Hi, we need an autonomous underwater vehicle for mine hunting. Navy survey teams want to send it off from a small ship, have it run sonar lines over the seabed on its own, and get it back with the data. It has to work at 300 m, with the pressure housings proof-tested at 38 bar. It should survey for 35 hours at 3 knots and manage 6 knots when it has to. If main power dies on a dive, it must come up by itself and be easy to find. We'd build six a year.

The sonar is already chosen. There are two flank arrays, one per side, each with a face of 1324 x 154 mm, 43 mm deep and 28 kg. They look sideways and a little down, and they mustn't shift against the vehicle when it dives. It also carries a forward sonar, two listening strips at the bow, a Doppler log, an inertial unit and an acoustic modem. At the surface it needs radio and a satellite fix. The ship's charger is for 135 V batteries, so run the vehicle on that.

On deck there's room for 5.5 m by 1.05 m, and the crane is good for 1000 kg in air. It lifts on one hook, and the lifting point gets a 30 kN proof pull. The cradle leaves only 80 mm free under the round of the body, so nothing may hang lower than that, whatever position it was left in. The crew must be able to catch it from the deck with nobody in the water. We're a welding and machining shop. The lathe swings 420 mm and the mill takes work up to 700 mm high. We have nobody who can lay up composites.

**Design reasoning**

## What the dive and the deck ask

- **Pressure:** 300 m is 30 bar. The 38 bar proof test sizes the hull.
- **Energy:** 3 knots takes about 10 N m at 200 rpm, or 210 W at the shaft. With sonar, computers and losses I estimate 670 W. Over 35 h that is 23.5 kWh.
- **Speed:** 6 knots takes about 40 N m at 400 rpm, or 1.7 kW.
- **Weight:** the vehicle must float itself, so every kilogram needs about a litre of displacement.
- **Lift:** 30 kN on one hook.

## One dry hull between two flooded ends

The battery, computers and power electronics go into one dry cylinder, 710 mm across and 1705 mm long. Nose and tail flood. They carry sensors and drives that stand the sea themselves.

| Choice | Taken | Alternative | Why it loses |
|---|---|---|---|
| Dry hull, 0.67 m³ outside | one 710 mm hull | three 300 mm tubes side by side | each is 3.2 m long; with 3.3 m of nose and tail that is 6.5 m |
| Hull wall | 15.88 mm | 12.7 mm | 3.8 x 355 / 12.7 = 106 MPa, and welded 6061 yields at 110 |
| Aft closure | dome dished inward | same dome outward | about 45 l more displacement, so 45 kg of ballast |
| Fins | four in an X | upright cross | the lower fin hangs 125 mm under the body; 80 is allowed |
| Drive housings | oil at sea pressure | dry | 30 bar across a lip seal rated for 0.5 |
| Propeller drive | motor and 5:1 gear | direct | 60 N m needs 4.3 times the motor, about 14 kg; motor and gears together weigh about 6.5 |

The X fins reach 480 mm from the axis. Even against their 30 degree stops, their lowest corner is (480 + 230 sin 30°) / √2 = 421 mm down, 66 mm under the body.

## A hull this shop can machine

At proof the long seams see 3.8 x 355 / 15.88 = 85 MPa. Four ribs, 330 mm apart, stiffen the shell and carry the battery rails. The outer two also back the butt welds between courses. Even without ribs the shell would buckle only at about 60 bar, by Windenburg's formula.

The lathe cannot turn a 710 mm ring, and the whole hull is too tall for the mill. So each end ring is milled and welded to a short course, at most 385 mm high together. Its seal bore is cut, and only then is it butted to the middle course.

Each end closes on two 7 mm O-rings with 5.6 mm from groove floor to bore, a 20% squeeze. The sea presses the aft dome on with 3.8 x π x 310² = 1150 kN; the 24 M8 screws hold it in air and carry the tail, which is bolted to its flange. That dome has twelve connector ports, so its crown is 38 mm thick. I estimate 105 MPa in it at proof, where the casting yields at 165.

## Energy on rails

Two battery modules, 75 and 125 Ah at 135 V, hold 27 kWh. Nine tenths of that lasts 24.3 / 0.67 = 36 h. Each module carries its electronics tray and slides in from its own end. The racks plug into each other as the second goes home. A fan on each tray moves air along the cold hull wall.

## Keeping the flank arrays true

Each array is screwed to a 25.4 mm milled beam on three welded pads. One dowel sits in a hole and the other in a slot, because the hull shortens by 0.1 to 0.2 mm between them on a dive. The plastic fairing has stays of its own. One end is clamped and the other slides ±4.5 mm, so its growth does not load the array.

## Propeller and fins

| | Propeller | Each fin |
|---|---|---|
| Needed | 40 N m at 6 knots | 420 N of lift (0.071 m² x 4.9 kPa x 1.2), 16 mm behind the shaft: 7 N m; stalled, at 85 mm: 36 N m |
| Motor through reducer | 14 N m x 5, rated 60, peak 120 | 0.42 N m x 100 less losses, rated 30, peak 60 |
| Reducer | planetary, 140 N m | strain wave, 40 N m |
| Bearings | double-row 3207 takes thrust both ways, about 1.7 kW x 0.7 / 3.1 m/s = 380 N | two tapered rollers 32005 |
| Structure | the planet carrier presses on its key at 120 N m / 14 mm / (17 x 3 mm) = 168 MPa at peak | 55 N m of bending at the 23.9 mm circlip groove: 41 MPa |

A stalled fin is beyond the rated torque, so the motor may hold it only briefly.

Each drive has its own oil tube from a one-litre compensator, which keeps the oil 0.3 to 0.5 bar over the sea. About 2.6 l of oil shrinks by 1.3% at depth, which is 34 cm³ out of a 600 cm³ charge.

## Pieces and how they are made

At six a year, plate, bar and simple forming tools are right.

| Pieces | Material | Process and what it asks |
|---|---|---|
| Hull courses | aluminium 6061-T6 | rolled plate, seam-welded; ribs finished to the measured girth |
| End rings, ribs, frames | 6061-T6 | milled plate |
| Fore dome | 6061-T6 | spun, heat-treated, then welded |
| Aft dome | aluminium A356 | sand-cast, milled where it seals |
| Nose and tail panels, nose cap, fairings | ASA | thermoformed; nothing to lay up; slots let the long panels grow |
| Tail cone, joint band, mast skins | aluminium 5052-H32 | cone spun, the others rolled from sheet |
| Drive housings | 6061-T6 | turned, hard anodised |
| Drive shafts | stainless 316 | turned; fin shafts ground at bearings and seal |
| Fin blades | acetal | milled from both sides |
| Propeller blades | A356 | investment-cast |
| Hoop, deck fittings, bumper | stainless 316 | bent, cut or milled, then welded |

Bought: batteries, converters, computers, sonars, navigation, motors, reducers, bearings, seals, wet connectors, compensator, anodes, release magnets, and the deck lead with its 24 V supply.

## Wet leads

Twelve ports aft and eight forward give each load or small group its own connector. Leads to the drives run in oil-filled hoses from the compensator. The domes' inner leads have 350 mm of slack, so a dome can hang off its seat while it is plugged in.

## Coming home

The vehicle is about 5 kg light, so it rises without power. A 17.6 kg steel weight hangs on a permanent magnet, and a coil on the emergency battery frees it for faster ascent. Strobe and satellite beacon run from the same battery. For recovery, a latch frees a spring-loaded float with a line, and two nose eyes carry a hauling bridle.

## Assembly and service

1. Weld, coat and proof-test the empty hull.
2. Build the racks and the five drives on the bench; fill the drives with oil under vacuum.
3. Slide in the racks, close the domes, check the vacuum.
4. Bolt on tail and nose frames, then shells, arrays, mast, fins and propeller, and the two tail hatches last.

Two tail hatches come off with the fins in place and open on the aft connectors and the fore end of the compensator.

## Check against the brief

| Target | Verdict |
|---|---|
| 300 m, 38 bar proof | to be tested on each hull: 85 MPa in the long seams, which yield at 110, and about 105 in the aft dome, which yields at 165. The bought sensor housings are rated for 300 m only; their makers must prove them at 38 bar before release |
| 35 h at 3 knots | 36 h by estimate, of which the strobe's stalk takes about 0.6 h: it adds 1.2 kPa x 0.0035 m² x 1.1 = 5 N of drag, or some 12 W from the battery. The drains may take more; to be tested. Above 24.3 kWh / 35 h = 694 W it falls short, and the battery must then grow |
| 6 knots | 40 N m against 60 rated; to be tested |
| 5.5 x 1.05 m | met: 5.0 x 0.92 m |
| 1000 kg | met only once drained: 870 kg planned, 902 kg counted with harness; the flooded ends must drain as it is lifted out, for they hold about 350 l each and the crane has 98 kg to spare. Five 50 mm drains in each bottom panel empty an end in about 0.35 m³ / (0.6 x 0.0098 m² x 2 m/s) = 30 s, where three of 25 mm would take 200 s. The crew must take at least a minute to raise the body through the surface, so that the water keeps up. To be proved by weighing at the hook of a stronger crane before the ship's crane takes it; the drains may cost some drag |
| 80 mm under the body | met: 66 mm at the fin stops |
| 30 kN on one hook | to be proof-loaded: by estimate the hoop sees about 150 MPa and its foot 170, where the steel yields at 205 |
| Flank arrays | fit met: 1324 x 154 mm faces in 1333 x 155 mm windows, 42.6 mm from beam to skin, so the 43 mm deep arrays stand 0.4 mm proud, looking 16 degrees down; alignment to be measured |
| Other sensors, radio, satellite fix | all have a place; to be tested |
| 135 V charging | met with the deck lead that we deliver: beside the charger's 135 V it brings 24 V from a supply of its own, run from the ship's mains. That closes the charge contactor; without it the socket stays dead |
| Surfaces without main power, easy to find | to be tested: 5 kg of lift, the drop weight, the beacon and the strobe |
| Recovery from deck | to be tested; the float's line is drawn only about 1.4 m long, and its length must be set once the buyer gives the deck's height |
| Six a year, shop limits | met: no lay-up; the tallest milled work is about 545 mm of 700, the largest turned piece 236 mm of 420; casting, spinning and thermoforming may have to go to outside shops |

Trade-offs and open points:
- Five kilograms of lift is little. Water 1% lighter takes 9 kg away, so the trim blocks must be set for each area. Taken from the nose alone, 9 kg would tip it 30 degrees (9 x 1.46 / (902 x 0.025) = 0.58), so the tail needs blocks too; they aren't in the model yet.
- The centre of gravity is only 25 mm under the centre of buoyancy. At 6 knots the propeller's 40 N m would heel it by about 10 degrees (40 / (902 x 9.81 x 0.025) = 0.18), so the fins must trim that out.
- It hangs about 6 degrees stern-down from the hook, so the lower fins can strike the deck before the body lies in its cradle. This stays open: the hoop must move aft, over the centre of gravity.
- With the weight dropped it floats 7 to 8 degrees stern-down with the mast cap awash. The beacon therefore sends from the tip of the tall aerial. The strobe is only 70 mm high and would drown on the cap itself, so it stands on a glass-fibre stalk and ends 270 mm over the cap. The beacon's helix begins at 281 mm, and so keeps its view. Whether strobe and stalk disturb the radio aerials beside them has to be tested.
- With main power gone, the weight's release needs the emergency battery. If that fails too, only the 5 kg are left. Still open: a second release that needs no current, such as a corroding link, must be added.

design.py (build123d, millimetres) builds the pieces and their assembly, and ends with product, the parts list, where each made piece names the folder of its shop programs. Its other words: bodies: what moves as one, the first standing still; joins: how the copies of a body hold; joints: a tree, each at 0 in the pose drawn; couples: gears, screws, belts and cables; springs: their two ends; cables: drawn only; order: each copy with the way it comes from, and how far; show: about six seconds of the product at work; stands: false if it is held, hung or bolted down; mounted: what a wall, door or bench holds; yearly: how many are made in a year; spec: the ratings, loads, sizes and flows of such a product; drives: what moves each axis; balances: it walks, flies, swims or balances; unit: two parts of one bought reducer or screw. Part 1 of 5:

FILE: design.py
"""Mine countermeasure autonomous underwater vehicle: 5 m long, 300 m depth, one propeller and four fins in an X."""
import math

from build123d import *


# Stations run forward from the lifting hoop. Angles run round the hull from port (0) over the top (90).
AXIS_Z = 368  # height of the hull's axis over the lowest fin tip
HULL_R = 355
SKIN = 5
SEAM = 0.5  # each shell stops so far short of a ring seam
PANEL_TRAVEL = 1.5  # and each long panel so far. It is held at one station and slides in slots at the others, by 1.3 mm at most in 30 K
SEAM_ANGLE = 0.1  # and so many degrees short of a long seam
HULL_AFT, HULL_FORE, NOSE_X, PANEL_X, CAP_X = -975, 730, 925, 1612, 2120
CONE_X, CONE_END = -2072, -2550
HATCH_X = -1519  # the tail's sides are parted here, so that the vented halves come off while the fins stay on
NOSE_ARCS = [(8000, 2.5), (2300, 14.5), (3300, 22), (400, 40)]  # radius, and slope reached; a ball closes the tip
TAIL_ARCS = [(7000, 5), (1900, 18.5)]  # a straight cone follows
NOSE_SEAM, TAIL_SEAM = 41, 45  # angles of the long seams

# Pressure hull: three rolled courses, butt-welded over the outer ribs, and two domes. The end rings and the dome's flange have necks, which take the seat's offset
# from the wall and keep their butt welds clear of it. At the proof pressure of 38 bar no weld sees over 90 MPa, where welded 6061 yields at 110, and no other metal over 145, where T6 yields at 240.
# The aft dome is dished inward, which leaves the vehicle about 5 kg light and puts its centre of buoyancy under the hoop
WALL = 15.88
RING_L, RING_LAND, RING_NECK = 152.4, 36, 115  # the end ring's length; its seal bore reaches so deep, and has tapered to the wall so deep
RIB_T, RIB_X = 15.88, [-645, -315, 15, 345]
COURSES = {"Aft cylinder": (HULL_AFT + RING_L, RIB_X[0]), "Middle cylinder": (RIB_X[0], RIB_X[-1]), "Fore cylinder": (RIB_X[-1], HULL_FORE - RING_L)}
RIB_PLAY, RIB_LEAD = 0.1, 2.5  # each rib is finished to the measured girth of its course, which does not come round off the rolls: the chamfer rounds it
RIB_R, FLANGE_T = HULL_R - WALL - RIB_PLAY, 19
SEAL_R, SPIGOT_PLAY, SPIGOT_L = 310, 0.15, 34
SEAL_LEAD, SEAL_LEAD_ANGLE, SEAL_STRETCH = 5.5, 25, 0.02  # the bore's lead-in; every O-ring is bought so much smaller than its groove
SEAL_CORD, SEAL_Z = 7, [-11.5, -25]
GLAND = {2: (2.65, 1.55), 3: (4.15, 2.35), 7: (9.5, 5.6)}  # O-ring cord: groove width, depth from the bore
HULL_BOLTS, DOME_BOLT_R = 24, 326
END_DOWEL, END_DOWEL_SINK, END_DOWEL_ANGLES = (10, 50), 16, [7.5, 172.5]  # unevenly spaced, so that dome and frame go on in one way only
DOWEL_PLAY, DOWEL_TRAVEL = 0.05, 2.5  # the second dowel of a pair stands in a slot: across it, and each way along it
FLANGE_R, BOLT_SINK, NECK_TOP, NECK_FILLET = 345, 8.5, 101.6 - SPIGOT_L, 2.286
DOME_R, DOME_T, DOME_FLAT, DOME_CORNER, DOME_KNUCKLE, DOME_SLOPE, DOME_SKIRT, DOME_HOLE = 294, 15.88, 120, 40, 80, 32, 6, 200
PORT_PLATE_R, PORT_PLATE_T, PORT_T, CONNECTOR_L = 118, 22, 26, 50
DISH_Z, CROWN_T, DISH_DRAFT = -145, 38, 2  # the aft dome's pole, thickened for its ports. Its wet and dry sides: radius, z, rounding
DISH_WET = [(120, DISH_Z + CROWN_T, -60), (205, -77, -300), (276, -23, -8)]
DISH_DRY = [(112, DISH_Z, -100), (212, -98, -320), (292, -SPIGOT_L, -8)]
PORT_R, HULL_ANODE_R = (95, 68), (50, 93)  # on the aft and the fore dome
PORTS = [["network aerial", "fin 2", "radio aerial", "deck", "fin 1", "key", "strobe", "fin 4", "thruster", "beacon", "fin 3", "stern aerial"],
         ["bow arrays", "modem", "latch", "forward sonar", "starboard array", "navigation", "weight", "port array"]]
VACUUM_X, BOSS_D, BOSS_L, BOSS_TOP = -785, 25, 26, HULL_R + 10  # the boss stands clear of the end ring's weld
ANODE_PAD, ANODE_PAD_TOP, ANODE_PAD_X, ANODE_PAD_DROP = (56, 56), HULL_R + 21, -755, 25.5  # the cylinder's own anodes, under the flank fairings

# Racks: each battery carries its tray, slides in along two grooved rails onto their pins, and is screwed to the rails' ends
RACK_X, BATTERY_L, RAIL_END = (-360, 325), (440, 700), (515, 350)  # the aft and the fore rack; both pairs of rails run into their end rings
TRAY_ENDS = [(-380, 318), (-358, 350)]
# The racks plug into each other as the second goes home. All that leaves a rack otherwise is plugged into the harness block at its mouth end
BLOCK, BLOCK_INSET = (40, 200, 40), 22
COUPLING_X, COUPLING_GAP, COUPLING_NOSE, COUPLING_PLAY = -37.5, 3, (23, 150, 24), 0.3  # where they meet; the plug's nose
GUIDE_D, GUIDE_L, GUIDE_Y = 10, 34, 88
RAIL_Y, RAIL_W, RAIL_T, RAIL_Z, RAIL_FLOOR, RAIL_STOP, RAIL_LEAD = 143, 50, 45, -252, 20, 40, 2
RUNNER_W, RUNNER_H, RUNNER_PLAY, RACK_PIN, RACK_PIN_Z, RACK_SCREW_Y = 30, 27, 0.5, (12, 60), 12, 14
BATTERY_W, BATTERY_H, BATTERY_LUG_T = 420, 260, 10
BATTERY_Z = RAIL_Z + RAIL_FLOOR + RUNNER_H
BEARER_W, BEARER_H, BEARER_INSET, BEARER_SCREW_Y, BEARER_SINK = 20, 30, 25, 170, 10
TRAY_W, TRAY_T, TRAY_Z, TRAY_SCREW_Y = 560, 6.35, BATTERY_Z + BATTERY_H + BEARER_H, 268
FAN, FAN_T, FAN_FLANGE, FAN_PITCH, FAN_BORE, FAN_HUB, FAN_STRUT, FAN_AT = 80, 25, 4, 71.5, 76.4, 35, 3, [(-145, 40), (170, 28)]
PROBE_R = 318
DRIVER_BOARD, POWER_BOARD, ENCODER_BOARD, BOARD_T = (110, 80), (180, 100), (40, 16), 1.6
BOARD_INSET, STANDOFF_H = 5, 10
DRIVER_AT = [(x, y) for x in (-185, -60) for y in (-80, -185)]
POWER_AT = (120, -130)
UNIT_EAR, UNIT_EAR_T, SOCKET = 14, 4, (18, 30, 10)
DRIVER_PLUGS = {"supply": (-38, -22), "motor": (36, -22), "sensors": (36, 22), "bus": (-38, 22)}
POWER_PLUGS = {**{name: (20 * k - 70, -34) for k, name in enumerate(["supply", "reserve", "deck", "weight", "latch", "strobe", "beacon", "coil"])}, "key": (-50, 36), "leak": (10, 36), "bus": (50, 36)}
# Boxed units on the trays: tray, place, size, grams, what is bought
UNITS = {
    "Propeller inverter": (0, (-125, 170), (200, 150, 80), 2400, "three-phase inverter 135 V, 30 A rated, 55 A peak, with safe torque off"),
    "Fin converter": (0, (90, 194), (160, 100, 45), 1100, "isolated converter 135 V to 48 V, 600 W"),
    "Hotel converter": (0, (90, 87), (160, 100, 45), 1100, "isolated converter 135 V to 24 V, 600 W"),
    "Main contactor": (0, (178, 0), (70, 60, 70), 550, "sealed contactor 100 A 400 V DC with precharge relay, coil 24 V"),
    "Main fuse": (0, (64, 0), (70, 40, 35), 180, "fuse 50 A 250 V DC in its holder"),
    "Charge contactor": (0, (-252, 10), (70, 60, 70), 600, "sealed two-pole contactor 50 A 400 V DC with blocking diode, normally open, coil 24 V"),
    "Converter fuses": (0, (250, 140), (70, 40, 35), 150, "two fuses 10 A 250 V DC in their holder"),
    "Fuse block": (0, (120, -222), (120, 60, 40), 400, "fuse block 24 V, twelve ways of 1 to 10 A"),
    "Insulation monitor": (0, (250, 210), (70, 60, 40), 120, "insulation monitor for unearthed DC to 250 V, supply 24 V 2 W, with CAN"),
    "Vehicle computer": (1, (-175, 120), (220, 150, 70), 2600, "fanless computer 24 V 35 W with CAN, serial ports, and UHF, 2.4 GHz and long-wave radios"),
    "Sonar computer": (1, (-155, -110), (260, 180, 100), 5500, "sonar processor and recorder 24 V 120 W"),
    "Sonar amplifier": (1, (160, -110), (220, 160, 90), 4500, "sonar transmit amplifier 24 V 100 W"),
    "Network switch": (1, (50, 130), (120, 90, 40), 450, "Ethernet switch, 8 ports, 24 V 6 W"),
    "Emergency pack": (1, (220, 130), (120, 80, 70), 1200, "emergency battery 24 V 100 Wh with charger, remote on-off input, protection and thermistor"),
}

# Deck fittings
DECK_X = [-510, 10, 530]
FOOT, DECK_Z, FOOT_BOLT_X, FOOT_BOLT_Y = (220, 130, 12.7), 373, [-92, -31, 31, 92], 50
HOOP_D, HOOP_R, HOOP_TOP = 28, 46, 466
CLEAT, CLEAT_WINDOW = (116, 31.75, 32), (52, 14)

# Flank sonar: X along the hull, Y across the face, Z out from the hull's axis
FLANK_X, FLANK_DROP, FLANK_R = 12, 16, 453
FAIRING_T, FAIRING_DRAFT, FAIRING_EDGE, FAIRING_W = 4, 10, 16, 204
FAIRING_BODY, FAIRING_SWEEP, FAIRING_TURN = 700, 420, 33  # half length of the parallel part; radius and angle of the ends in plan
RAMP_X, RAMP_ANGLE, RAMP_BLEND = 720, 11, 300
FAIRING_SCREW = (905, 24)
ARRAY, ARRAY_FLANGE, ARRAY_FLANGE_T = (1324, 154), 184, 10
ARRAY_SCREW_X = [-600, -300, 0, 300, 600]
PAD, PAD_TOP, PAD_X, PAD_BOLT_Y = (80, 130), 385, [-450, 150, 450], 42
BEAM = (1480, 184, 25.4)
BEAM_TOP = PAD_TOP + BEAM[2]
STAY_W, STAY_T, STAY_START, STAY_END, STAY_BOLT = 70, 6.35, 680, 918, [(698, 0), (725, 0)]
STAY_BUSH, STAY_FLANGE, STAY_PLAY, STAY_TRAVEL = 9, (18, 2.5), 0.4, 4.5  # each aft stay slides under two bushes, as its end of the fairing moves 4 mm in 30 K
STAY_WASHER_T = 1.6  # each fore stay is clamped under two washers, and holds the fairing lengthwise

# Frames under the shells: aft face, thickness, radius of the opening, cross bars (low, high)
FRAME_R, ROOT_T, ROOT_BORE_R, ROOT_BOLT_R, ROOT_BOLTS = HULL_R - SKIN - 0.1, 15.88, 315, 330, 8
FRAME_LAND, FRAME_CORNER = 3, 12
DECK_TOP, TOP_SHELF, BAY_SHELF, MAST_SHELF, TAIL_SHELF, SHELF_T = -190, 255, 30, 305, 70, 12.7
DOME_WAY_R, DECK_EAR = 242, (430, 40)  # the band frame's bars stand 10 mm off the fore dome; the deck is widened over such a length to reach them
FRAMES = {
    "Band frame": (911, 31.75, 315, [(-264, -185), (230, 262)]),
    "Nose frame": (1593, 38.1, 265, [(-215, -185), (5, 35), (230, 300)]),
    "Cap frame": (2096, 38.1, 108, [(-20, 35)]),
    "Mast frame": (-1088, 25.4, 315, [(290, 350)]),
    "Tail frame": (-1538, 38.1, 298, [(52, 75), (280, 350)]),
    "Carrier frame": (-1910, 25.4, 108, [(50, 120)]),
    "Thruster frame": (-2088, 38.1, 86.1, []),
}
STRINGER_W, STRINGER_T, STRINGER_SINK = 30, 12, SKIN + 0.75
NOSE_STRINGER_END, TAIL_STRINGER_END = 2112, -1900
SCREW_EDGE, SLOT_EDGE, HEAD_SINK = 8.5, 12.5, 0.2  # shell screws from their seam, and from a long panel's end; their heads under the skin
NOSE_SEAM_SCREWS = [1010, 1230, 1470, 1690, 1820, 1960, 2072]
TAIL_SEAM_SCREWS = [-1180, -1400, -1620, -1830]
RING_SCREWS = [q + a for q in (0, 90, 180, 270) for a in (30, 60)]
BAND_GAP, BAND_END_SCREWS = 0.4, [267, 273]  # the joint band is open along the keel by so many degrees, and its screws draw it onto the frames

# Nose
BAY_AFT, BAY_STEP, BAY_FORE, BAY_NARROW, BAY_WIDE, BAY_CORNER, CUT_R = 1885, 2015, 2186, 124, 140, 3.5, 7
TAB_X, TAB_ANGLE = 1977, 61  # the screw beside the bay
TAB_W, TAB_SWEEP = 16, (3, 14.5)  # the tab under it reaches so many degrees up, and down to its stringer
FLOAT, FLOAT_EDGE, FLOAT_AT, FLOAT_SLOPE = (224, 112, 44), 22, (1985, 150), 20
LATCH_D, LATCH_H, KEEPER_H, KEEPER_STUD, STAND_D, LINE_D, LINE_X, LINE_Z = 56, 30, 6, 22, 40, 5, 60, 36
SEAT_D, SEAT_T, SEAT_HOLE, SEAT_LEAD = 72, 3.04, 10.5, (24.5, 5)  # the ejector's seats; place and size of the hole for the latch's lead
EJECTOR_D, EJECTOR_WIRE, EJECTOR_COILS, EJECTOR_FREE, EJECTOR_L = 66, 4, 4, 68, LATCH_H + KEEPER_H  # 75 N against the latch's 400, and 1.2 J to throw the float clear
GROMMET, GROMMET_BACK = (7, 10, 14, 2), 45  # bore, groove, flange, lip; its place behind the float stand
LINER_T, LINER_W, LINER_X, LINER_H = 1.9, 150, (1872, 2092), (128, 100)
WELL_X, WELL_W, WELL_ANGLE, WELL_WALL, WELL_FLOOR, WELL_BASE = (1470, 1570), (120, 100), 58, 6, 272, 266
WELL_SENSOR_X, WELL_SENSOR_D, WELL_STUD = 1528, 76, 15
HEAD_X, HEAD_D, HEAD_Z, HEAD_FLANGE_D, HEAD_BOLT_R = 1211, 112, (363, 416), 150, 65
GUARD_T, GUARD_BASE, GUARD_CROWN, GUARD_TOP, GUARD_KNEE, GUARD_BOLT_X = 19.05, 260, 126, 432, 350, 105
EYE_X, EYE_Y, EYE_Z, EYE_D, BRIDLE_D = 1655, 58, 294, 30, 4
EYE_BLOCK = (50, 160, 240, 272)  # length, width, bottom, top
STRIP_X, STRIP_H = (1655, 1915, 2205), (32, 17)
PLATE_H, PLATE_T, PLATE_LIFT = 84, 4, 0.3
PLATE_SCREWS, PLATE_SCREW_Z = [1668, 1772, 1875, 1976, 2076], 30
STRIP_SCREWS, STRIP_SCREW_Z = [1747, 1869, 1994], 52
BUMPER_D, BUMPER_WALL, BUMPER_R, BUMPER_X, BUMPER_SWEEP = 30, 2, 135, 2200, 72
STUB_D, STUB_Y = 18, 72
BOW_SLOT_X, BOW_SLOT_H = 2222, 20  # round the tip, behind the bumper
CHEEK_X, CHEEK_ANGLE = 2177, -10  # the screw under each strip
BOW_Z, BOW_SCREW_ANGLES = (10, 22.7), [-33, -21, 21, 33]
SONAR_X, SONAR, SONAR_BOLT, SONAR_TOP = 2200, (84, 104, 46), (24, 36), -29  # the sonar looks out under the bumper, which lies 20 degrees over its axis
NAV_X, NAV_D, NAV_FLANGE_D, NAV_BOLT_R, NAV_FLANGE_T = 1205, 196, 250, 112, 13
WEIGHT_X, WEIGHT_D, WEIGHT_H, MAGNET_D, MAGNET_H = 1465, 180, 90, 100, 28
WEIGHT_RECESS, WEIGHT_PLAY, WEIGHT_TAPER = 4, 0.5, 30  # the magnet stands so deep in the weight, which then cannot slide; the wall slopes, so that it falls free
TRIM, TRIM_X, TRIM_LAYERS, TRIM_BOLT_Y = (80, 244, 30), [1385, 1545], 3, 100
FOAM, TAIL_FOAM, FOAM_BOLT = (230, 200, 73), (290, 240), 60
FOAM_AT = [(1750, BAY_SHELF, 1), (1474, TOP_SHELF - SHELF_T, -1), (-1711, TAIL_SHELF, 1)]
ANODES = [Pos(1030, y, DECK_TOP) for y in (-105, 105)] + [Pos(-1220, y, MAST_SHELF - SHELF_T) * Rot(180, 0, 0) for y in (-62, 62)]  # the tail's hang between its hatches

# Tail and mast
VENT, VENT_PITCH, VENT_X, VENT_DROP, VENT_ROWS = (54, 24), (68, 38), -1018, 8.5, [5, 3, 2, 3]
DRAIN_X, DRAIN_D = [-1150, -1300, -1450, -1600, -1750], 50  # five in each bottom panel empty an end's 350 litres in half a minute
NOSE_DRAINS = [(1010, -12), (1010, 0), (1010, 12), (1337, -20), (1337, 20)]  # station, and angle from the keel
CONE_T = 4.76
WHIP_X, WHIP_ANGLE, WHIP_STUD, KEY_X = -2409, 177, 12, -1108
CHARGE_X, CHARGE_OPENING = -1472, (56, 110)  # the deck socket, flush behind the mast, with room for fingers on both sides
MAST_X, POST_X, POST_D, POST_TOP = -1283, 116, 60, 535
MAST_SKIN_T, MAST_SKIN_TOP, MAST_TANGENT, MAST_LAP, MAST_SCREW_Z = 3.04, 508, 50, 2.5, [375, 432, 490]
MAST_SKIN_R = POST_X / math.sin(math.radians(MAST_TANGENT)) + POST_D / 2
MAST_SKIN_Y = POST_X / math.tan(math.radians(MAST_TANGENT))
MAST_PLATE, MAST_CAP, MAST_POCKET = (304, 180, 12.7), (336, 204, 50.8), (270, 96, 26)
CAP_BOLT = (55, 68)
MAST_TOP = POST_TOP + MAST_PLATE[2] + MAST_CAP[2]
# The locator beacon sends from a ceramic helix in the tall aerial's tip. With its weight dropped the vehicle floats 7 degrees by the stern and the mast's cap is awash,
# but this tip stands 350 mm out of the water
RADIO_TIP = (14, 34)
RADIO_H, NETWORK_H, AERIAL_STUD, RECEIVER_X, WHIP_L = 315, 186, 24, -65, 312
STROBE_H, STROBE_L = 270, 70  # on its stalk the strobe clears the water, and ends so far under the helix that it stays out of its view when the vehicle floats by the stern
AERIAL_AT = {"Radio aerial": (-5, 0), "Network aerial": (112, 0), "Strobe": (62, 22)}
COMPENSATOR_X, COMPENSATOR, COMPENSATOR_BOLT = -1665, (120, 200), (80, 76)

# Fins. In an actuator z runs inward from the carrier's face
FIN_X, FIN_ANGLES, FIN_RANGE = -1980, [45, 135, 225, 315], 25
FIN_SET = [20, 10, 15, 10]
FIN_ROOT, FIN_TIP = ((150, 301), (-220, 190)), (-40, -230, 480)  # root's front and rear corner; tip's front, rear and radius
FIN_THICK, FIN_TRAIL = 0.11, 0.004  # of the chord
FIN_SHAFT_D, FIN_SHAFT_END, FIN_SCREW_R, FIN_SCREW_SINK = 25, 342, [285, 320], 0.7
CARRIER, CARRIER_WALL, CARRIER_CORNER, CARRIER_L = 260, 12, 14, 140
SEAT_SKIM = 1  # the seats of all five drives are faced so deep, bored and tapped once the carrier is welded between its frames
FIN_SEAT, FIN_SEAT_R = CARRIER / 2 - SEAT_SKIM, 61
GEAR_R, GEAR_FLANGE_R, GEAR_FLANGE_T, GEAR_BOLT_R, GEAR_TOP, GEAR_END = 46, 60, 8, 53, 22, -93
SPLINE_R, SPLINE_W, SPLINE_BOLT_R, CUP_END, CUP_FLOOR, CUP_BOLT_R, WAVE_TOP = 35, 7.5, 31, -21.3, -17, 12, 12.2  # strain wave set, size 20
CLAMP_R, CLAMP_T = 17, 2.66
CUP_SCREW = 5  # eight of class 12.9, at 8 kN each, hold 92 N m by friction
# Two tapered roller bearings stand back to back, their pressure centres 36 apart. A wave's slap of 24 kPa takes a quarter of their static rating of 32 kN,
# and a load at the tip bends the shaft before it marks them
FIN_BEARING_Z, CUP_W, CAGE_R = [-42, -85], 11.5, 22  # the cones' back faces; the cups' width; room for the cages
STOP_Z, STOP_ANGLE, STOP_R, STOP_CUTTER = -36.5, 30, 20, 12.7  # the pin's place and its swing each way; its pocket is cut by such a cutter, on such a radius
STOP_WALL_R, STOP_WALL_Z = 16.5, (-40, -26)  # the wall round the shaft's collar, in which the pocket lies
STOP_PIN, STOP_REACH = (8, 24), 21
CAP_T, CAP_BOLT_R = 8, 29
BLEED_D, BLEED_PITCH, BLEED_L = 8, 1, 8  # each drive is filled with oil on the bench, shaft up and under vacuum, until it stands at the bleed plugs
SPACER_GROOVE, SPACER_HOLE = (5, 1), 3  # the oil's way to the plug
MOTOR_FLANGE_T, MOTOR_BOLT_R, MOTOR_R, MOTOR_END, COVER_T, COVER_BOLT_R = 6, 41, 32, 70, 12, 29
FIN_STACK_Z, ROTOR_BEARING_Z, SHIELD_Z, SHIELD_R = 29, [15, 53], (53, 61), 26
LEAD_R, LEAD_D, ENCODER_BOLT_X, ENCODER_GAP, ROD_D, ROD_Z, FIN_PLUG_X, FIN_PLUG_L = 19, 6, 16, 5, 3, (-25, 60), 10, 26
FIN_MOTOR = (50, 14, 35, 26, 4)  # stator, stack, gap, rotor bore, end windings

# Thruster. z runs aft from the thruster frame
THRUSTER_X = FRAMES["Thruster frame"][0] + SEAT_SKIM
THRUSTER_WEB = (114, 182, 23)  # the frame is hollowed between these radii, so deep
CASE_R, CASE_L, CASE_FLANGE_R, CASE_FLANGE_T, CASE_BOLT_R, CASE_SCREW_R, CASE_WALL_Z = 86, 150, 110, 12, 99, 80.5, (82, 102)
LID_T, LID_PLUG_R, MAIN_STACK_Z, MAIN_BEARING_Z = 14, 52, 28, [-3, 82]
MAIN_MOTOR = (150, 40, 116, 98, 7.5)
RING_GEAR_R, RING_GEAR_W, RING_GEAR_BOLT_R, SUN_PITCH, PLANET_RATIO = 70, 30, 64, 28, 5
TUBE_R, TUBE_END, TUBE_SCREW_R, FLOAT_BEARING_Z, THRUST_Z, FACE_SEAL_Z, FACE_SEAL_L = 48, 410, 42, 175, 372, 440, 38.5
SHIM_T, NIP = 1, 0.3  # each shim is chosen to fill the room under its circlip; the retainer stands off the tube, so that it clamps the outer ring
CASE_BLEED_Z, TUBE_BLEED_Z = 75, 350
SHAFT_Z, HUB_Z, SPINNER_END, PROP_SHAFT_D = (140, 544), (465, 520), 560, 30
NUT_D, NUT_PITCH, NUT_H, WASHER_T, SPINNER_GAP, SPINNER_THREAD = 12, 1.5, 6, 3, 0.3, 17.5
SPINNER_FLOOR = HUB_Z[1] + WASHER_T + NUT_H
# 3 knots take 200 rpm and 10 N m, 6 knots 400 rpm and 40 N m
BLADE_Z, BLADE_TIP, BLADE_PITCH, BLADE_SET, SHANK_D, SHANK_R, BLADE_PIN_R = 492, 262, 720, 21, 24, (21, 56), 31
BLADE_ROWS = [(75, 36, 17), (110, 50, 12), (150, 64, 9), (195, 72, 7), (230, 64, 5.5), (252, 40, 4), (BLADE_TIP, 12, 2.5)]  # radius, chord, thickness

# Oil lines. The drives' connectors are barriers, so each drive has an oil port and a tube of its own to the compensator, which keeps its oil over the sea's pressure.
# All the drives' bearings are open, and pass the oil on to the shaft seals
OIL_PORT_D, OIL_STUD, OIL_BORE, OIL_TUBE_D, OIL_INSERT = 6, 5, 3, 6, 17  # push-in fittings: thread, its length, narrowest bore; the 6 x 4 tube, and how far it goes in
OIL_FITTING, OIL_ELBOW = (12, 11.8, 19), (10, 12.8, 21)  # hexagon, body, reach to the collar's end
OIL_HEX_H, OIL_COLLAR, ELBOW_H = 4, (10, 2.5), 13
FIN_PORT, ELBOW_AIM, TUBE_TURN = (-14, 6), 25, (30, 23)  # on the motor cover; the elbow is aimed past the connector, and from this place its tube runs forward beside the hose
LID_PORT_TAP, LID_PORT_BORE = 8, 4
OIL_ROOM, OIL_WALL, MANIFOLD_R = (104, 118), 10, 20  # the compensator's litre, behind the end wall that has its five ports

PITCH = {3: 0.5, 4: 0.7, 5: 0.8, 6: 1, 8: 1.25, 10: 1.5, 12: 1.75, 16: 2}
CLEARANCE = {3: 3.4, 4: 4.5, 5: 5.5, 6: 6.6, 8: 9, 10: 11}
SOCKET_HEAD = {3: (5.5, 2.5), 4: (7, 3), 5: (8.5, 4), 6: (10, 5), 8: (13, 6), 10: (16, 8)}  # head, key
BEARINGS = {"6901": (12, 24, 6), "32005": (25, 47, 15), "6205": (25, 52, 15), "6207": (35, 72, 17), "3207": (35, 72, 27)}
TIGHT = 0.02  # dowel holes are so much under size; bearing housings and journals have half as much interference
END_FLOAT = 0.3  # behind the second bearing of each motor
UP = (Align.CENTER, Align.CENTER, Align.MIN)
DOWN = (Align.CENTER, Align.CENTER, Align.MAX)
FLIP = Rot(180, 0, 0)


def sin(angle):
    return math.sin(math.radians(angle))


def cos(angle):
    return math.cos(math.radians(angle))


def tan(angle):
    return math.tan(math.radians(angle))


# Sketch helpers

def outline(*corners):
    """A face through corners (x, y). A third number chamfers the corner or, if negative, rounds it."""
    stops = []
    for before, corner, after in zip(corners[-1:] + corners[:-1], corners, corners[1:] + corners[:1]):
        here, size = Vector(*corner[:2]), corner[2] if len(corner) > 2 else 0
        back, on = (Vector(*before[:2]) - here).normalized(), (Vector(*after[:2]) - here).normalized()
        half = back.get_angle(on) / 2
        leg = size if size >= 0 else -size / tan(half)
        crown = here + (back + on).normalized() * (size - size / sin(half)) if size < 0 else None
        stops.append((here + back * leg, crown, here + on * leg))
    edges = []
    for (start, crown, end), following in zip(stops, stops[1:] + stops[:1]):
        if start != end:
            edges.append(Edge.make_three_point_arc(start, crown, end) if crown is not None else Edge.make_line(start, end))
        if end != following[0]:
            edges.append(Edge.make_line(end, following[0]))
    face = Face(Wire(edges))
    return face if face.normal_at().Z > 0 else -face


def half_section(*corners):
    """Corners (radius, z) of a round piece."""
    return Plane.XZ * outline(*corners)


def slab(x0, x1, y0, y1, corner=0):
    return outline((x0, y0, -corner), (x1, y0, -corner), (x1, y1, -corner), (x0, y1, -corner))


def dowel_slot(place, d):
    """For the second dowel of a pair; it points along x, at the first."""
    half = (d + DOWEL_PLAY) / 2
    return place * slab(-half - DOWEL_TRAVEL, half + DOWEL_TRAVEL, -half, half, half)


def gland(bore_r, r, z, cord):
    """Corners of an O-ring groove in a spigot, in the order of rising z."""
    wide, deep = GLAND[cord]
    return (r, z - wide / 2), (bore_r - deep, z - wide / 2), (bore_r - deep, z + wide / 2), (r, z + wide / 2)


def circle(r, count, z=0, start=0, face=Location()):
    """Places on a bolt circle."""
    return [Rot(0, 0, start + 360 * k / count) * Pos(r, 0, z) * face for k in range(count)]


def corners(x, y, z=0):
    return [Pos(i * x, j * y, z) for i in (-1, 1) for j in (-1, 1)]


def facing(at, way):
    return Plane(tuple(at), z_dir=tuple(way)).location


def within(frame, places):
    """Places as a piece that stands at frame sees them."""
    return [frame.inverse() * place for place in places]


# Holes. Each place's z points out of the metal. The chart lists what is drilled, for the drill jigs and the bought threads.

HOLE_CHART = []


def drill(places, d, depth, blind=False, tap=None, pitch=None, countersink=None, counterbore=None, ream=False, lead=1):
    """Holes in the piece that is being built. With tap, d is the thread; a blind thread is drilled three pitches deeper."""
    pitch = tap and (pitch or PITCH[d])
    core = round(d - pitch + 0.01, 1) if tap else round(d - 0.2, 1) if ream else d
    deep = depth + blind * (3 * pitch if tap else 1 if ream else 0)
    mouth = [(d / 2, lead)]
    if countersink:
        mouth = [(countersink / 2 + lead, lead), (d / 2, (d - countersink) / 2)]
    if counterbore:
        mouth = [(counterbore[0] / 2, lead), (counterbore[0] / 2, -counterbore[1]), (d / 2, -counterbore[1])]
    foot = [(d / 2, -depth - lead), (0, -depth - lead)]
    if blind:
        foot = [(d / 2, -depth)] + [(core / 2, -depth), (core / 2, -deep)] * (core != d) + [(0, -deep - core / 2 / tan(59))]
    tool = Solid.revolve(half_section((0, lead), *mouth, *foot), 360, Axis.Z)
    add([place * tool for place in places], mode=Mode.SUBTRACT)
    HOLE_CHART.extend(dict(place=place, d=d, core=core, depth=depth, deep=deep, blind=blind, pitch=pitch, countersink=countersink, counterbore=counterbore, ream=ream) for place in places)


def tap(places, d, depth, blind=True, pitch=None, lead=1):
    drill(places, d, depth, blind, tap=True, pitch=pitch, lead=lead)


def clear(places, d, depth, **words):
    drill(places, CLEARANCE[d], depth, **words)


def sink(places, d, depth):
    """For countersunk screws, to ISO 10642."""
    clear(places, d, depth, countersink=round(2.24 * d + 2 * HEAD_SINK, 2))


def sunk_slots(places, d, depth, travel):
    """For countersunk screws that slide along each place's x. The chart has each slot as a row of holes."""
    r, head = CLEARANCE[d] / 2, round(2.24 * d + 2 * HEAD_SINK, 2)
    side = [(head / 2 + 1, 1), (r, r - head / 2), (r, -depth - 1)]
    end = Solid.revolve(half_section((0, 1), *side, (0, -depth - 1)), 360, Axis.Z)
    middle = Solid.extrude(Plane.YZ.offset(-travel) * outline(*side, *[(-y, z) for y, z in side[::-1]]), (2 * travel, 0, 0))
    tool = middle.fuse(Pos(-travel, 0, 0) * end, Pos(travel, 0, 0) * end).clean()
    add([place * tool for place in places], mode=Mode.SUBTRACT)
    HOLE_CHART.extend(dict(place=place * Pos(k * travel / 3, 0, 0), d=2 * r, core=2 * r, depth=depth, deep=depth, blind=False, pitch=None, countersink=head, counterbore=None, ream=False) for place in places for k in (-3, 3, -1, 1))


def charted(make, *sizes):
    """A piece, and the chart of its holes."""
    HOLE_CHART.clear()
    return make(*sizes), list(HOLE_CHART)


# The hull's lines

def lines(way):
    """The nose (1) or tail (-1) as arcs: (centre x, centre radius, arc radius, first slope, last slope)."""
    x, r, slope, arcs = NOSE_X if way > 0 else HULL_AFT, HULL_R, 0, []
    for radius, last in NOSE_ARCS + [(None, 90)] if way > 0 else TAIL_ARCS:
        radius = radius or r / cos(slope)
        cx, cr = x - way * radius * sin(slope), r - radius * cos(slope)
        arcs.append((cx, cr, radius, slope, last))
        x, r, slope = cx + way * radius * sin(last), cr + radius * cos(last), last
    return arcs


def skin_at(x, under=0):
    """Radius and slope (rising aft counts positive) at a station, so far under the skin."""
    if HULL_AFT <= x <= NOSE_X:
        return HULL_R - under, 0
    way = 1 if x > 0 else -1
    for cx, cr, radius, _, last in lines(way):
        if way * (x - cx) <= (radius - under) * sin(last):
            slope = math.degrees(math.asin((x - cx) / (radius - under)))
            return cr + (radius - under) * cos(slope), slope
    return cr + (radius - under) * cos(last) - (way * (x - cx) - (radius - under) * sin(last)) * tan(last), way * last


NOSE_BALL_X, _, NOSE_BALL_R, _, _ = lines(1)[-1]


def meridian(x0, x1, under, longest=5000):
    """The line so far under the skin between two stations, as edges in XZ."""
    breaks = [HULL_AFT, NOSE_X] + [cx + way * (radius - under) * sin(last) for way in (1, -1) for cx, _, radius, _, last in lines(way)]
    x1 = min(x1, NOSE_BALL_X + NOSE_BALL_R - under - 1e-9)
    stations = [x0, *sorted(x for x in breaks if x0 + 0.01 < x < x1 - 0.01), x1]
    stations = [a + (b - a) * k / count for a, b in zip(stations, stations[1:]) for count in [math.ceil((b - a) / longest)] for k in range(count)] + [x1]
    point = lambda x: Vector(x, 0, skin_at(x, under)[0] if x < NOSE_BALL_X + NOSE_BALL_R - under - 1e-6 else 0)
    return [Edge.make_line(point(a), point(b)) if skin_at(a + 0.01, under)[1] == skin_at(b - 0.01, under)[1] else Edge.make_three_point_arc(point(a), point((a + b) / 2), point(b))
            for a, b in zip(stations, stations[1:])]


def band(x0, x1, outer, inner=None, longest=5000):
    """The face between two depths under the skin, or from one down to the axis."""
    top = meridian(x0, x1, outer, longest)
    low = meridian(x0, x1, inner, longest) if inner is not None else [Edge.make_line((x0, 0, 0), ((top[-1] @ 1).X, 0, 0))]
    ends = [Edge.make_line(a, b) for a, b in ((top[0] @ 0, low[0] @ 0), (top[-1] @ 1, low[-1] @ 1)) if a != b]
    return Face(Wire(top + low + ends))


def arch(face, half):
    """Turns a face back by half an angle, so that its revolve about X lies evenly about the top."""
    return face.rotate(Axis.X, -half)


def hull_body(x0, x1, outer, inner=None, half=80):
    return Solid.revolve(arch(band(x0, x1, outer, inner), half), 2 * half, Axis.X)


def around(angle):
    """Turns what lies on top of the hull to an angle."""
    return Rot(angle - 90, 0, 0)


def on_skin(x, angle, aside=0):
    """A place on the skin, z outward; aside moves it round the hull by millimetres."""
    r, slope = skin_at(x)
    return around(angle + math.degrees(math.asin(aside / r))) * Pos(x, 0, r) * Rot(0, slope, 0)


def ahead(x):
    """Ring pieces: z forward, y up."""
    return Plane((x, 0, 0), x_dir=(0, 1, 0), z_dir=(1, 0, 0)).location


def astern(x):
    return Plane((x, 0, 0), x_dir=(0, -1, 0), z_dir=(-1, 0, 0)).location


def both_sides(*angles):
    return [a for angle in angles for a in (angle, 180 - angle)]


def quarters(angle):
    return both_sides(angle, -angle)


# Where the shells are screwed: (station, angle, aside)
ROOT_X = [HULL_AFT - FLANGE_T - ROOT_T / 2, HULL_FORE + FLANGE_T + ROOT_T / 2]
FRAME_SCREWS = [(x, a, 0) for x, angles in [
    *((x, RING_SCREWS) for x in (*ROOT_X, NOSE_X - SCREW_EDGE, NOSE_X + SLOT_EDGE, -1900, CONE_X + SLOT_EDGE, CONE_X - SCREW_EDGE)),
    *((x, BAND_END_SCREWS) for x in (*ROOT_X, NOSE_X - SCREW_EDGE)),
    (HATCH_X, quarters(60)), *((HATCH_X + side * SLOT_EDGE, quarters(30)) for side in (-1, 1)),
    (PANEL_X - SLOT_EDGE, both_sides(0) + quarters(31)),
    (PANEL_X + SLOT_EDGE, quarters(13) + quarters(31) + quarters(51)),
    (CAP_X - SLOT_EDGE, quarters(22) + quarters(56)),
    (CAP_X + SCREW_EDGE, quarters(10) + quarters(29) + quarters(56))] for a in angles]
SEAM_SCREWS = [(x, a, side * SCREW_EDGE) for stations, seam in ((NOSE_SEAM_SCREWS, NOSE_SEAM), (TAIL_SEAM_SCREWS, TAIL_SEAM)) for a in quarters(seam) for x in stations for side in (-1, 1)]
TAB_SCREWS, CHEEK_SCREWS = ([(x, a, 0) for a in both_sides(angle)] for x, angle in ((TAB_X, TAB_ANGLE), (CHEEK_X, CHEEK_ANGLE)))
BOW_SCREWS = [Pos(NOSE_BALL_X, 0, 0) * Rot(0, 0, a) * Rot(0, 90 - math.degrees(math.asin(sum(BOW_Z) / 2 / (NOSE_BALL_R - SKIN - 7))), 0) * Pos(0, 0, NOSE_BALL_R) for a in BOW_SCREW_ANGLES]


def screws_in(x0, x1, angle=0, half=180, among=FRAME_SCREWS + SEAM_SCREWS + TAB_SCREWS + CHEEK_SCREWS):
    """The panel screws between two stations and within an arc."""
    places = [on_skin(*s) for s in among if x0 < s[0] < x1]
    return [p for p in places if abs((math.degrees(math.atan2(p.position.Z, p.position.Y)) - angle + 180) % 360 - 180) <= half]


def under_skin(places, depth=SKIN):
    return [place * Pos(0, 0, -depth) for place in places]


def strip_screws(stations, z):
    return [on_skin(x, 90, side * z) for x in stations for side in (-1, 1)]


# Pressure hull

def course(name):
    aft, fore = COURSES[name]
    with BuildPart() as cylinder:  # the seams are bevelled by hand, welded right through and dressed flush
        Cylinder(HULL_R, fore - aft, align=UP)
        Hole(HULL_R - WALL)
    return cylinder.part


def make_aft_cylinder():
    with BuildPart() as cylinder:
        add(course("Aft cylinder"))
        drill([facing((0, HULL_R, VACUUM_X - COURSES["Aft cylinder"][0]), (0, 1, 0))], BOSS_D, WALL)
    return cylinder.part


def make_middle_cylinder():
    return course("Middle cylinder")


def make_fore_cylinder():
    return course("Fore cylinder")


def make_vacuum_boss():  # a flat seat for the plug's sealing ring
    with BuildPart() as boss:
        Cylinder(BOSS_D / 2 - 0.1, BOSS_L, align=DOWN)
        tap([Location()], 12, BOSS_L, blind=False, pitch=1.5)
    return boss.part


def end_dowels(z=0):
    return [Pos(DOME_BOLT_R * cos(a), DOME_BOLT_R * sin(a), z) for a in END_DOWEL_ANGLES]


SEAL_MOUTH_R = SEAL_R + SEAL_LEAD * tan(SEAL_LEAD_ANGLE)


def make_end_ring():
    with BuildPart() as ring:
        revolve(half_section((SEAL_R, -SEAL_LEAD), (SEAL_MOUTH_R, 0), (HULL_R, 0), (HULL_R, -RING_L), (HULL_R - WALL, -RING_L), (HULL_R - WALL, -RING_NECK), (SEAL_R, -RING_LAND)), Axis.Z)
        tap(circle(DOME_BOLT_R, HULL_BOLTS), 8, 18)
        drill(end_dowels(), END_DOWEL[0] - TIGHT, END_DOWEL_SINK + 1, blind=True, ream=True)
    return ring.part


def spigot():
    """Corners of a dome's spigot and flange."""
    r = SEAL_R - SPIGOT_PLAY
    return (r, -SPIGOT_L, 1), *gland(SEAL_R, r, SEAL_Z[1], SEAL_CORD), *gland(SEAL_R, r, SEAL_Z[0], SEAL_CORD), (r, 0), (FLANGE_R, 0), (FLANGE_R, FLANGE_T)


def flange_holes():
    clear(circle(DOME_BOLT_R, HULL_BOLTS, FLANGE_T), 8, FLANGE_T, counterbore=(14, BOLT_SINK))
    drill(end_dowels(FLANGE_T), END_DOWEL[0] + 0.5, FLANGE_T)
    tap(circle(ROOT_BOLT_R, ROOT_BOLTS, FLANGE_T, 22.5), 8, FLANGE_T, blind=False)


PORT_FACE_Z, PORT_WALL = (DISH_Z + CROWN_T, PORT_PLATE_T), (CROWN_T, PORT_T)
PORT_PLACES = [circle(r, len(names), z, 180 / len(names)) for r, names, z in zip(PORT_R, PORTS, PORT_FACE_Z)]
HULL_ANODES = [circle(r, 2, z) for r, z in zip(HULL_ANODE_R, PORT_FACE_Z)]


def port_holes(end):
    tap(PORT_PLACES[end] + [Pos(0, 0, PORT_FACE_Z[end])], 16, PORT_WALL[end], blind=False, pitch=1.5)
    tap(HULL_ANODES[end], 8, 14)


def dish_mouth(z):
    return DISH_WET[-1][0] + (z - DISH_WET[-1][1]) * tan(DISH_DRAFT), z


def make_aft_dome():  # cast in one with its flange, radiographed and impregnated; at proof the sea's 1150 kN give 105 MPa at most, and 95 at the ports' edges; it yields at 165
    with BuildPart() as dome:
        revolve(half_section((0, DISH_Z), *DISH_DRY, *spigot(), dish_mouth(FLANGE_T), *DISH_WET[::-1], (0, PORT_FACE_Z[0])), Axis.Z)
        flange_holes()
        port_holes(0)
    return dome.part


def make_dome_flange():
    with BuildPart() as flange:
        revolve(half_section((DOME_R, NECK_TOP), (DOME_R, -SPIGOT_L), *spigot(), (DOME_R + DOME_T, FLANGE_T, -NECK_FILLET), (DOME_R + DOME_T, NECK_TOP)), Axis.Z)
        flange_holes()
    return flange.part


def dome_line(out):
    """Corners of the fore dome's inside (0) or outside (DOME_T), from the centre hole to the rim."""
    corner, knuckle = tan(DOME_SLOPE / 2), tan(45 - DOME_SLOPE / 2)
    r = DOME_FLAT + DOME_CORNER * corner
    z = DOME_T + (DOME_R - r) * tan(DOME_SLOPE)
    return [(DOME_HOLE / 2, DOME_T - out), (r + out * corner, DOME_T - out, -DOME_CORNER - out), (DOME_R + out, z - out * knuckle, -DOME_KNUCKLE - out), (DOME_R + out, z + DOME_KNUCKLE * knuckle + DOME_SKIRT)]


DOME_H = dome_line(0)[-1][1]


def make_fore_dome():  # butt-welded to its flange's neck
    with BuildPart() as dome:
        revolve(half_section(*dome_line(0), *dome_line(DOME_T)[::-1]), Axis.Z)
    return dome.part


def make_connector_plate():
    pilot, low = DOME_HOLE / 2 - 0.2, PORT_PLATE_T - PORT_T
    with BuildPart() as plate:
        revolve(half_section((0, low), (pilot, low, 1), (pilot, 0), (PORT_PLATE_R, 0), (PORT_PLATE_R, PORT_PLATE_T, 1), (0, PORT_PLATE_T)), Axis.Z)
        port_holes(1)
    return plate.part


def make_hull_rib():
    with BuildPart() as rib:
        with BuildSketch(mode=Mode.PRIVATE) as opening:
            Circle(SEAL_R)
            for side in (-1, 1):  # a ledge for each battery rail
                add(slab(side * (RAIL_Y - RAIL_W / 2 - FRAME_CORNER), side * HULL_R, -HULL_R, RAIL_Z), mode=Mode.SUBTRACT)
            fillet([v for v in opening.vertices() if abs(math.hypot(v.X, v.Y) - SEAL_R) < 0.01 and abs(v.Y) > 1], FRAME_CORNER)
        revolve(half_section((0, 0), (RIB_R, 0, RIB_LEAD), (RIB_R, RIB_T, RIB_LEAD), (0, RIB_T)), Axis.Z)
        extrude(opening.sketch, RIB_T, dir=(0, 0, 1), mode=Mode.SUBTRACT)
        tap([Pos(0, -PROBE_R, RIB_T)], 4, 8)
    return rib.part


# A rail and a battery's runner: x runs from the battery's middle toward the hull's mouth, z up from the rail's underside

def rail_groove(number):
    mouth, half = RAIL_END[number], RUNNER_W / 2 + RUNNER_PLAY
    side = [(-BATTERY_L[number] / 2 - FRAME_CORNER, half, -FRAME_CORNER), (mouth - 4 * RAIL_LEAD, half), (mouth, half + RAIL_LEAD), (mouth + RAIL_W, half + RAIL_LEAD)]
    return outline(*side, *[(x, -y, *rest) for x, y, *rest in side[::-1]])


def rack_pin(number):
    return facing((-BATTERY_L[number] / 2 - RAIL_STOP, 0, RAIL_FLOOR + RACK_PIN_Z), (-1, 0, 0))


def rack_screws(number, out=0):
    return [facing((RAIL_END[number] + out, side * RACK_SCREW_Y, RAIL_FLOOR / 2), (1, 0, 0)) for side in (-1, 1)]


def battery_rail(number):  # each pair is welded to its ribs on a jig that stands for the battery
    with BuildPart() as rail:
        extrude(slab(-BATTERY_L[number] / 2 - RAIL_STOP, RAIL_END[number], -RAIL_W / 2, RAIL_W / 2), RAIL_T)
        extrude(Pos(0, 0, RAIL_FLOOR) * rail_groove(number), RAIL_T, mode=Mode.SUBTRACT)
        drill([rack_pin(number)], RACK_PIN[0] - TIGHT, RAIL_STOP - FRAME_CORNER + 0.5, ream=True)
        tap(rack_screws(number), 8, 18)
    return rail.part


def make_aft_rail():
    return battery_rail(0)


def make_fore_rail():
    return battery_rail(1)


def bearers(number, z=0):
    return [Pos(side * (BATTERY_L[number] / 2 - BEARER_INSET), 0, z) for side in (-1, 1)]


def across(y, z):
    return [Pos(0, side * y, z) for side in (-1, 1)]


def on(frames, places):
    return [frame * place for frame in frames for place in places]


def make_tray_bearer():
    with BuildPart() as bearer:
        Box(BEARER_W, TRAY_W, BEARER_H, align=UP)
        clear(across(BEARER_SCREW_Y, BEARER_H), 6, BEARER_H, counterbore=(11, BEARER_SINK))
        tap(across(TRAY_SCREW_Y, BEARER_H), 6, 14)
    return bearer.part


def board_holes(size, z=0):
    """In the corners, and on a long board in the middle of each long side too."""
    return corners(size[0] / 2 - BOARD_INSET, size[1] / 2 - BOARD_INSET, z) + across(size[1] / 2 - BOARD_INSET, z) * (size[0] > 150)


def unit_holes(name, z=0):
    length, width, _ = UNITS[name][2]
    return corners(length / 2 + UNIT_EAR / 2, width / 2 - UNIT_EAR / 2, z)


TRAY_SCREWS = [on(bearers(number), across(TRAY_SCREW_Y, TRAY_T)) for number in (0, 1)]
TRAY_BOARDS = [(Pos(*at, TRAY_T), DRIVER_BOARD) for at in DRIVER_AT] + [(Pos(*POWER_AT, TRAY_T), POWER_BOARD)]
STANDOFFS = [at * hole for at, size in TRAY_BOARDS for hole in board_holes(size)]
BLOCK_AT = [Pos(TRAY_ENDS[0][0] + BLOCK_INSET, 0, TRAY_T) * Rot(0, 0, 180), Pos(TRAY_ENDS[1][1] - BLOCK_INSET, 0, TRAY_T)]  # x points at the mouth
COUPLING_AT = [Pos(COUPLING_X - x - way * (COUPLING_GAP + BLOCK[0]) / 2, 0, TRAY_T) * Rot(0, 0, 90 - 90 * way) for x, way in zip(RACK_X, (1, -1))]  # x points at the other half
BLOCK_HOLES = across((BLOCK[1] + UNIT_EAR) / 2, 0)
TRAY_SLOT = (-40, 20, 70, 36)  # the battery's leads come up here


def tray(number):
    with BuildPart() as plate:
        with BuildSketch():
            add(slab(*TRAY_ENDS[number], -TRAY_W / 2, TRAY_W / 2, 15))
            with Locations(FAN_AT[number]):  # the fan drives the air down over the battery and up along the cold wall
                Circle(FAN_BORE / 2, mode=Mode.SUBTRACT)
            with Locations(TRAY_SLOT[:2]):
                SlotOverall(*TRAY_SLOT[2:], mode=Mode.SUBTRACT)
        extrude(amount=TRAY_T)
        clear(TRAY_SCREWS[number], 6, TRAY_T)
        tap([Pos(*unit[1], TRAY_T) * hole for name, unit in UNITS.items() if unit[0] == number for hole in unit_holes(name)], 5, TRAY_T, blind=False)
        tap(on([BLOCK_AT[number], COUPLING_AT[number]], BLOCK_HOLES), 5, TRAY_T, blind=False)
        tap([Pos(*FAN_AT[number]) * hole for hole in corners(FAN_PITCH / 2, FAN_PITCH / 2, TRAY_T)], 4, TRAY_T, blind=False)
        if number == 0:
            tap(STANDOFFS, 3, TRAY_T, blind=False)
    return plate.part

def make_power_tray():
    return tray(0)


def make_computer_tray():
    return tray(1)


def circuit_board(size, holes):
    with BuildPart() as board:
        with BuildSketch():
            Rectangle(*size)
            with Locations(*holes):
                Circle(1.6, mode=Mode.SUBTRACT)
        extrude(amount=BOARD_T)
    return board.part


def make_fin_driver_board():
    return circuit_board(DRIVER_BOARD, board_holes(DRIVER_BOARD))


def make_power_board():
    return circuit_board(POWER_BOARD, board_holes(POWER_BOARD))


def make_encoder_board():
    return circuit_board(ENCODER_BOARD, circle(ENCODER_BOLT_X, 2))


# Deck fittings

def saddle(size, top):
    """A pad whose underside lies on the hull; z is measured from the hull's axis."""
    with BuildPart() as pad:
        with BuildSketch(Plane.XY.offset(top)):
            RectangleRounded(*size[:2], 10)
        extrude(amount=HULL_R - top - 10)
        Cylinder(HULL_R, 2 * size[0], rotation=(0, 90, 0), mode=Mode.SUBTRACT)
    return pad.part


def foot_bolts(z):
    return [Pos(x, side * FOOT_BOLT_Y, z) for x in FOOT_BOLT_X for side in (-1, 1)]


def make_deck_pad():
    with BuildPart() as pad:
        add(saddle(FOOT, DECK_Z))
        tap(foot_bolts(DECK_Z), 8, 14)  # blind, so that the sea stays out from under the pad
    return pad.part


def make_anode_pad():  # its face and thread are left bare
    with BuildPart() as pad:
        add(saddle(ANODE_PAD, ANODE_PAD_TOP))
        tap([Pos(0, 0, ANODE_PAD_TOP)], 8, 14)
    return pad.part


def make_cleat_foot():
    with BuildPart() as foot:
        with BuildSketch():
            RectangleRounded(*FOOT[:2], 10)
            with Locations(*foot_bolts(0)):
                Circle(CLEARANCE[10] / 2 - 0.5, mode=Mode.SUBTRACT)
        extrude(amount=FOOT[2])
    return foot.part


def make_hoop_foot():
    with BuildPart() as foot:
        add(make_cleat_foot())
        with GridLocations(2 * HOOP_R, 0, 2, 1):
            Hole(HOOP_D / 2 + 0.2)
    return foot.part


HOOP_LEG = HOOP_TOP - DECK_Z - 2 - HOOP_D / 2 - HOOP_R


def make_lifting_hoop():  # 150 MPa under the proof load of 30 kN
    with BuildPart() as hoop:
        with BuildLine(Plane.XZ):
            Line((-HOOP_R, 0), (-HOOP_R, HOOP_LEG))
            ThreePointArc((-HOOP_R, HOOP_LEG), (0, HOOP_LEG + HOOP_R), (HOOP_R, HOOP_LEG))
            Line((HOOP_R, HOOP_LEG), (HOOP_R, 0))
        with BuildSketch():
            with Locations((-HOOP_R, 0)):
                Circle(HOOP_D / 2)
        sweep()
    return hoop.part


def make_deck_cleat():
    half, thick, high = CLEAT[0] / 2, CLEAT[1], CLEAT[2]
    side = [(half - 8, 0), (half - 17, high - 13, -7), (half, high - 9, -2), (half, high, -5)]
    with BuildPart() as cleat:
        extrude(outline(*side, *[(-x, *rest) for x, *rest in side[::-1]]), thick)
        with BuildSketch():
            with Locations((0, high / 2 - 2)):
                SlotOverall(*CLEAT_WINDOW)
        extrude(amount=thick, mode=Mode.SUBTRACT)
    return cleat.part


# Flank sonar

def pad_bolts(z):
    return [Pos(0, side * PAD_BOLT_Y, z) for side in (-1, 1)]


def make_array_pad():  # the three pads of a side are drilled through one jig once they are welded on
    with BuildPart() as pad:
        add(saddle(PAD, PAD_TOP))
        tap(pad_bolts(PAD_TOP), 10, 20)
        drill([Pos(0, 0, PAD_TOP)], 10 - TIGHT, 16, blind=True, ream=True)
    return pad.part


def array_screws(z):
    return [Pos(x, side * (ARRAY[1] + ARRAY_FLANGE) / 4, z) for x in ARRAY_SCREW_X for side in (-1, 1)]


BEAM_ENDS = [Rot(0, 0, a) for a in (0, 180)]
BEAM_SLOT = dowel_slot(Pos(PAD_X[0], 0, PAD_TOP), 10)
BEAM_WINDOWS = [(-650, -510), (-390, -170), (-130, 90), (210, 390), (510, 650)]


def make_array_beam():
    with BuildPart() as beam:
        with BuildSketch(Plane.XY.offset(PAD_TOP)):
            add(outline(*[(i * x, j * y) for i, j, order in ((1, 1, 1), (-1, 1, -1), (-1, -1, 1), (1, -1, -1))
                          for x, y in [(BEAM[0] / 2, STAY_W / 2), (ARRAY[0] / 2, BEAM[1] / 2)][::order]]))
            for x0, x1 in BEAM_WINDOWS:
                add(slab(x0, x1, -70, 70, 20), mode=Mode.SUBTRACT)
        extrude(amount=BEAM[2])
        clear([Pos(x, 0, 0) * p for x in PAD_X for p in pad_bolts(BEAM_TOP)], 10, BEAM[2], counterbore=(18, 11))
        drill([Pos(PAD_X[-1], 0, BEAM_TOP)], 10 + TIGHT, BEAM[2], ream=True)
        extrude(BEAM_SLOT, BEAM[2], mode=Mode.SUBTRACT)
        tap(array_screws(BEAM_TOP) + [end * Pos(*at, BEAM_TOP) for end in BEAM_ENDS for at in STAY_BOLT], 6, 15)
    return beam.part


FAIRING_SCREWS = [Pos(FAIRING_SCREW[0], side * FAIRING_SCREW[1], FLANK_R - (FAIRING_SCREW[0] - RAMP_X) * tan(RAMP_ANGLE)) * Rot(0, RAMP_ANGLE, 0) for side in (-1, 1)]
STAY_BEND = 20  # inside radius
STAY_KNEE = RAMP_X + (FLANK_R - FAIRING_T / cos(RAMP_ANGLE) - BEAM_TOP - STAY_T) / tan(RAMP_ANGLE)


def stay_slots():
    half = STAY_BUSH / 2 + 0.15
    return [Pos(*at, BEAM_TOP) * slab(-half - STAY_TRAVEL, half + STAY_TRAVEL, -half, half, half) for at in STAY_BOLT]


def make_stay_bush():
    shoulder, bore = STAY_T + STAY_PLAY, 6.2 / 2
    with BuildPart() as bush:
        revolve(half_section((bore, 0), (STAY_BUSH / 2, 0, 0.3), (STAY_BUSH / 2, shoulder), (STAY_FLANGE[0] / 2, shoulder), (STAY_FLANGE[0] / 2, shoulder + STAY_FLANGE[1], 0.3), (bore, shoulder + STAY_FLANGE[1])), Axis.Z)
    return bush.part


def make_fairing_stay():
    drop = (STAY_END - STAY_KNEE) * tan(RAMP_ANGLE)
    top = BEAM_TOP + STAY_T
    with BuildPart() as stay:
        extrude(Plane.XZ * outline((STAY_START, BEAM_TOP), (STAY_KNEE - STAY_T * tan(RAMP_ANGLE / 2), BEAM_TOP, -STAY_BEND), (STAY_END - STAY_T * sin(RAMP_ANGLE), top - drop - STAY_T * cos(RAMP_ANGLE)),
                                   (STAY_END, top - drop), (STAY_KNEE, top, -STAY_BEND - STAY_T), (STAY_START, top)), STAY_W / 2, both=True)
        for slot in stay_slots():
            extrude(slot, STAY_T, mode=Mode.SUBTRACT)
        tap(under_skin(FAIRING_SCREWS, FAIRING_T), 5, STAY_T, blind=False)
    return stay.part


def fairing_plan(z, under):
    """The fairing's outline at a height, so far under its skin."""
    grow = (FLANK_R - z) * tan(FAIRING_DRAFT) - under / cos(FAIRING_DRAFT)
    centre = Vector(FAIRING_BODY, FAIRING_W / 2 - FAIRING_SWEEP, z)
    ray = lambda a: Vector(sin(a), cos(a), 0)
    tip = centre + ray(FAIRING_TURN) * (-centre.Y / cos(FAIRING_TURN))
    flank = [centre + ray(FAIRING_TURN * k / 2) * (FAIRING_SWEEP + grow) for k in range(3)]
    other = [Vector(p.X, -p.Y, z) for p in flank[::-1]]
    end = [Edge.make_three_point_arc(*flank), Edge.make_three_point_arc(flank[2], tip + Vector((flank[2] - tip).length, 0, 0), other[0]), Edge.make_three_point_arc(*other),
           Edge.make_line(other[2], (-FAIRING_BODY, other[2].Y, z))]
    return Wire(end + [edge.rotate(Axis.Z, 180) for edge in end])


def fairing_body(under, base=300):
    top, knee = FLANK_R - under, RAMP_X - under * tan(RAMP_ANGLE / 2)
    ramp = [(knee + 400, base - 10), (knee + 400, top - 400 * tan(RAMP_ANGLE)), (knee, top, under - RAMP_BLEND)]
    with BuildPart() as body:
        loft([Face(fairing_plan(z, under)) for z in (base, FLANK_R + 5)], ruled=True)
        extrude(Plane.XZ * outline(*ramp, *[(-x, *rest) for x, *rest in ramp[::-1]]), FAIRING_W, both=True, mode=Mode.INTERSECT)
        fillet([edge for edge in body.edges() if edge.bounding_box().min.Z > base + 1 and abs(edge.center().Y) + abs(edge.center().X) / 10 > 90 and edge.bounding_box().size.X > 1], FAIRING_EDGE - under)
    return body.part


FAIRING_WINDOW = (ARRAY[0] + 2 * STAY_TRAVEL, ARRAY[1] + 1)


def make_flank_fairing():
    with BuildPart() as fairing:
        add(fairing_body(0))
        add(fairing_body(FAIRING_T, 295), mode=Mode.SUBTRACT)
        Cylinder(HULL_R + SEAM, 3 * FAIRING_BODY, rotation=(0, 90, 0), mode=Mode.SUBTRACT)
        with BuildSketch(Plane.XY.offset(FLANK_R + 1)):
            RectangleRounded(*FAIRING_WINDOW, CUT_R)
        extrude(amount=-4 * FAIRING_T, mode=Mode.SUBTRACT)
        sink([end * place for end in BEAM_ENDS for place in FAIRING_SCREWS], 5, FAIRING_T)
    return fairing.part


# Frames, all. They are welded up first, and drilled for the shells afterwards.

def root_bolts(z):
    return circle(ROOT_BOLT_R, ROOT_BOLTS, z, 22.5)


ROOT_SLOT = dowel_slot(end_dowels()[1], END_DOWEL[0])


def make_root_frame():
    with BuildPart() as frame:
        Cylinder(FRAME_R, ROOT_T, align=UP)
        Hole(ROOT_BORE_R)
        clear(root_bolts(ROOT_T), 8, ROOT_T)
        drill(end_dowels(ROOT_T)[:1], END_DOWEL[0] + TIGHT, ROOT_T, ream=True)
        extrude(ROOT_SLOT, ROOT_T, mode=Mode.SUBTRACT)
        tap([Rot(0, 0, a) * facing((FRAME_R, 0, ROOT_T / 2), (1, 0, 0)) for a in RING_SCREWS + BAND_END_SCREWS], 5, 13)
    return frame.part
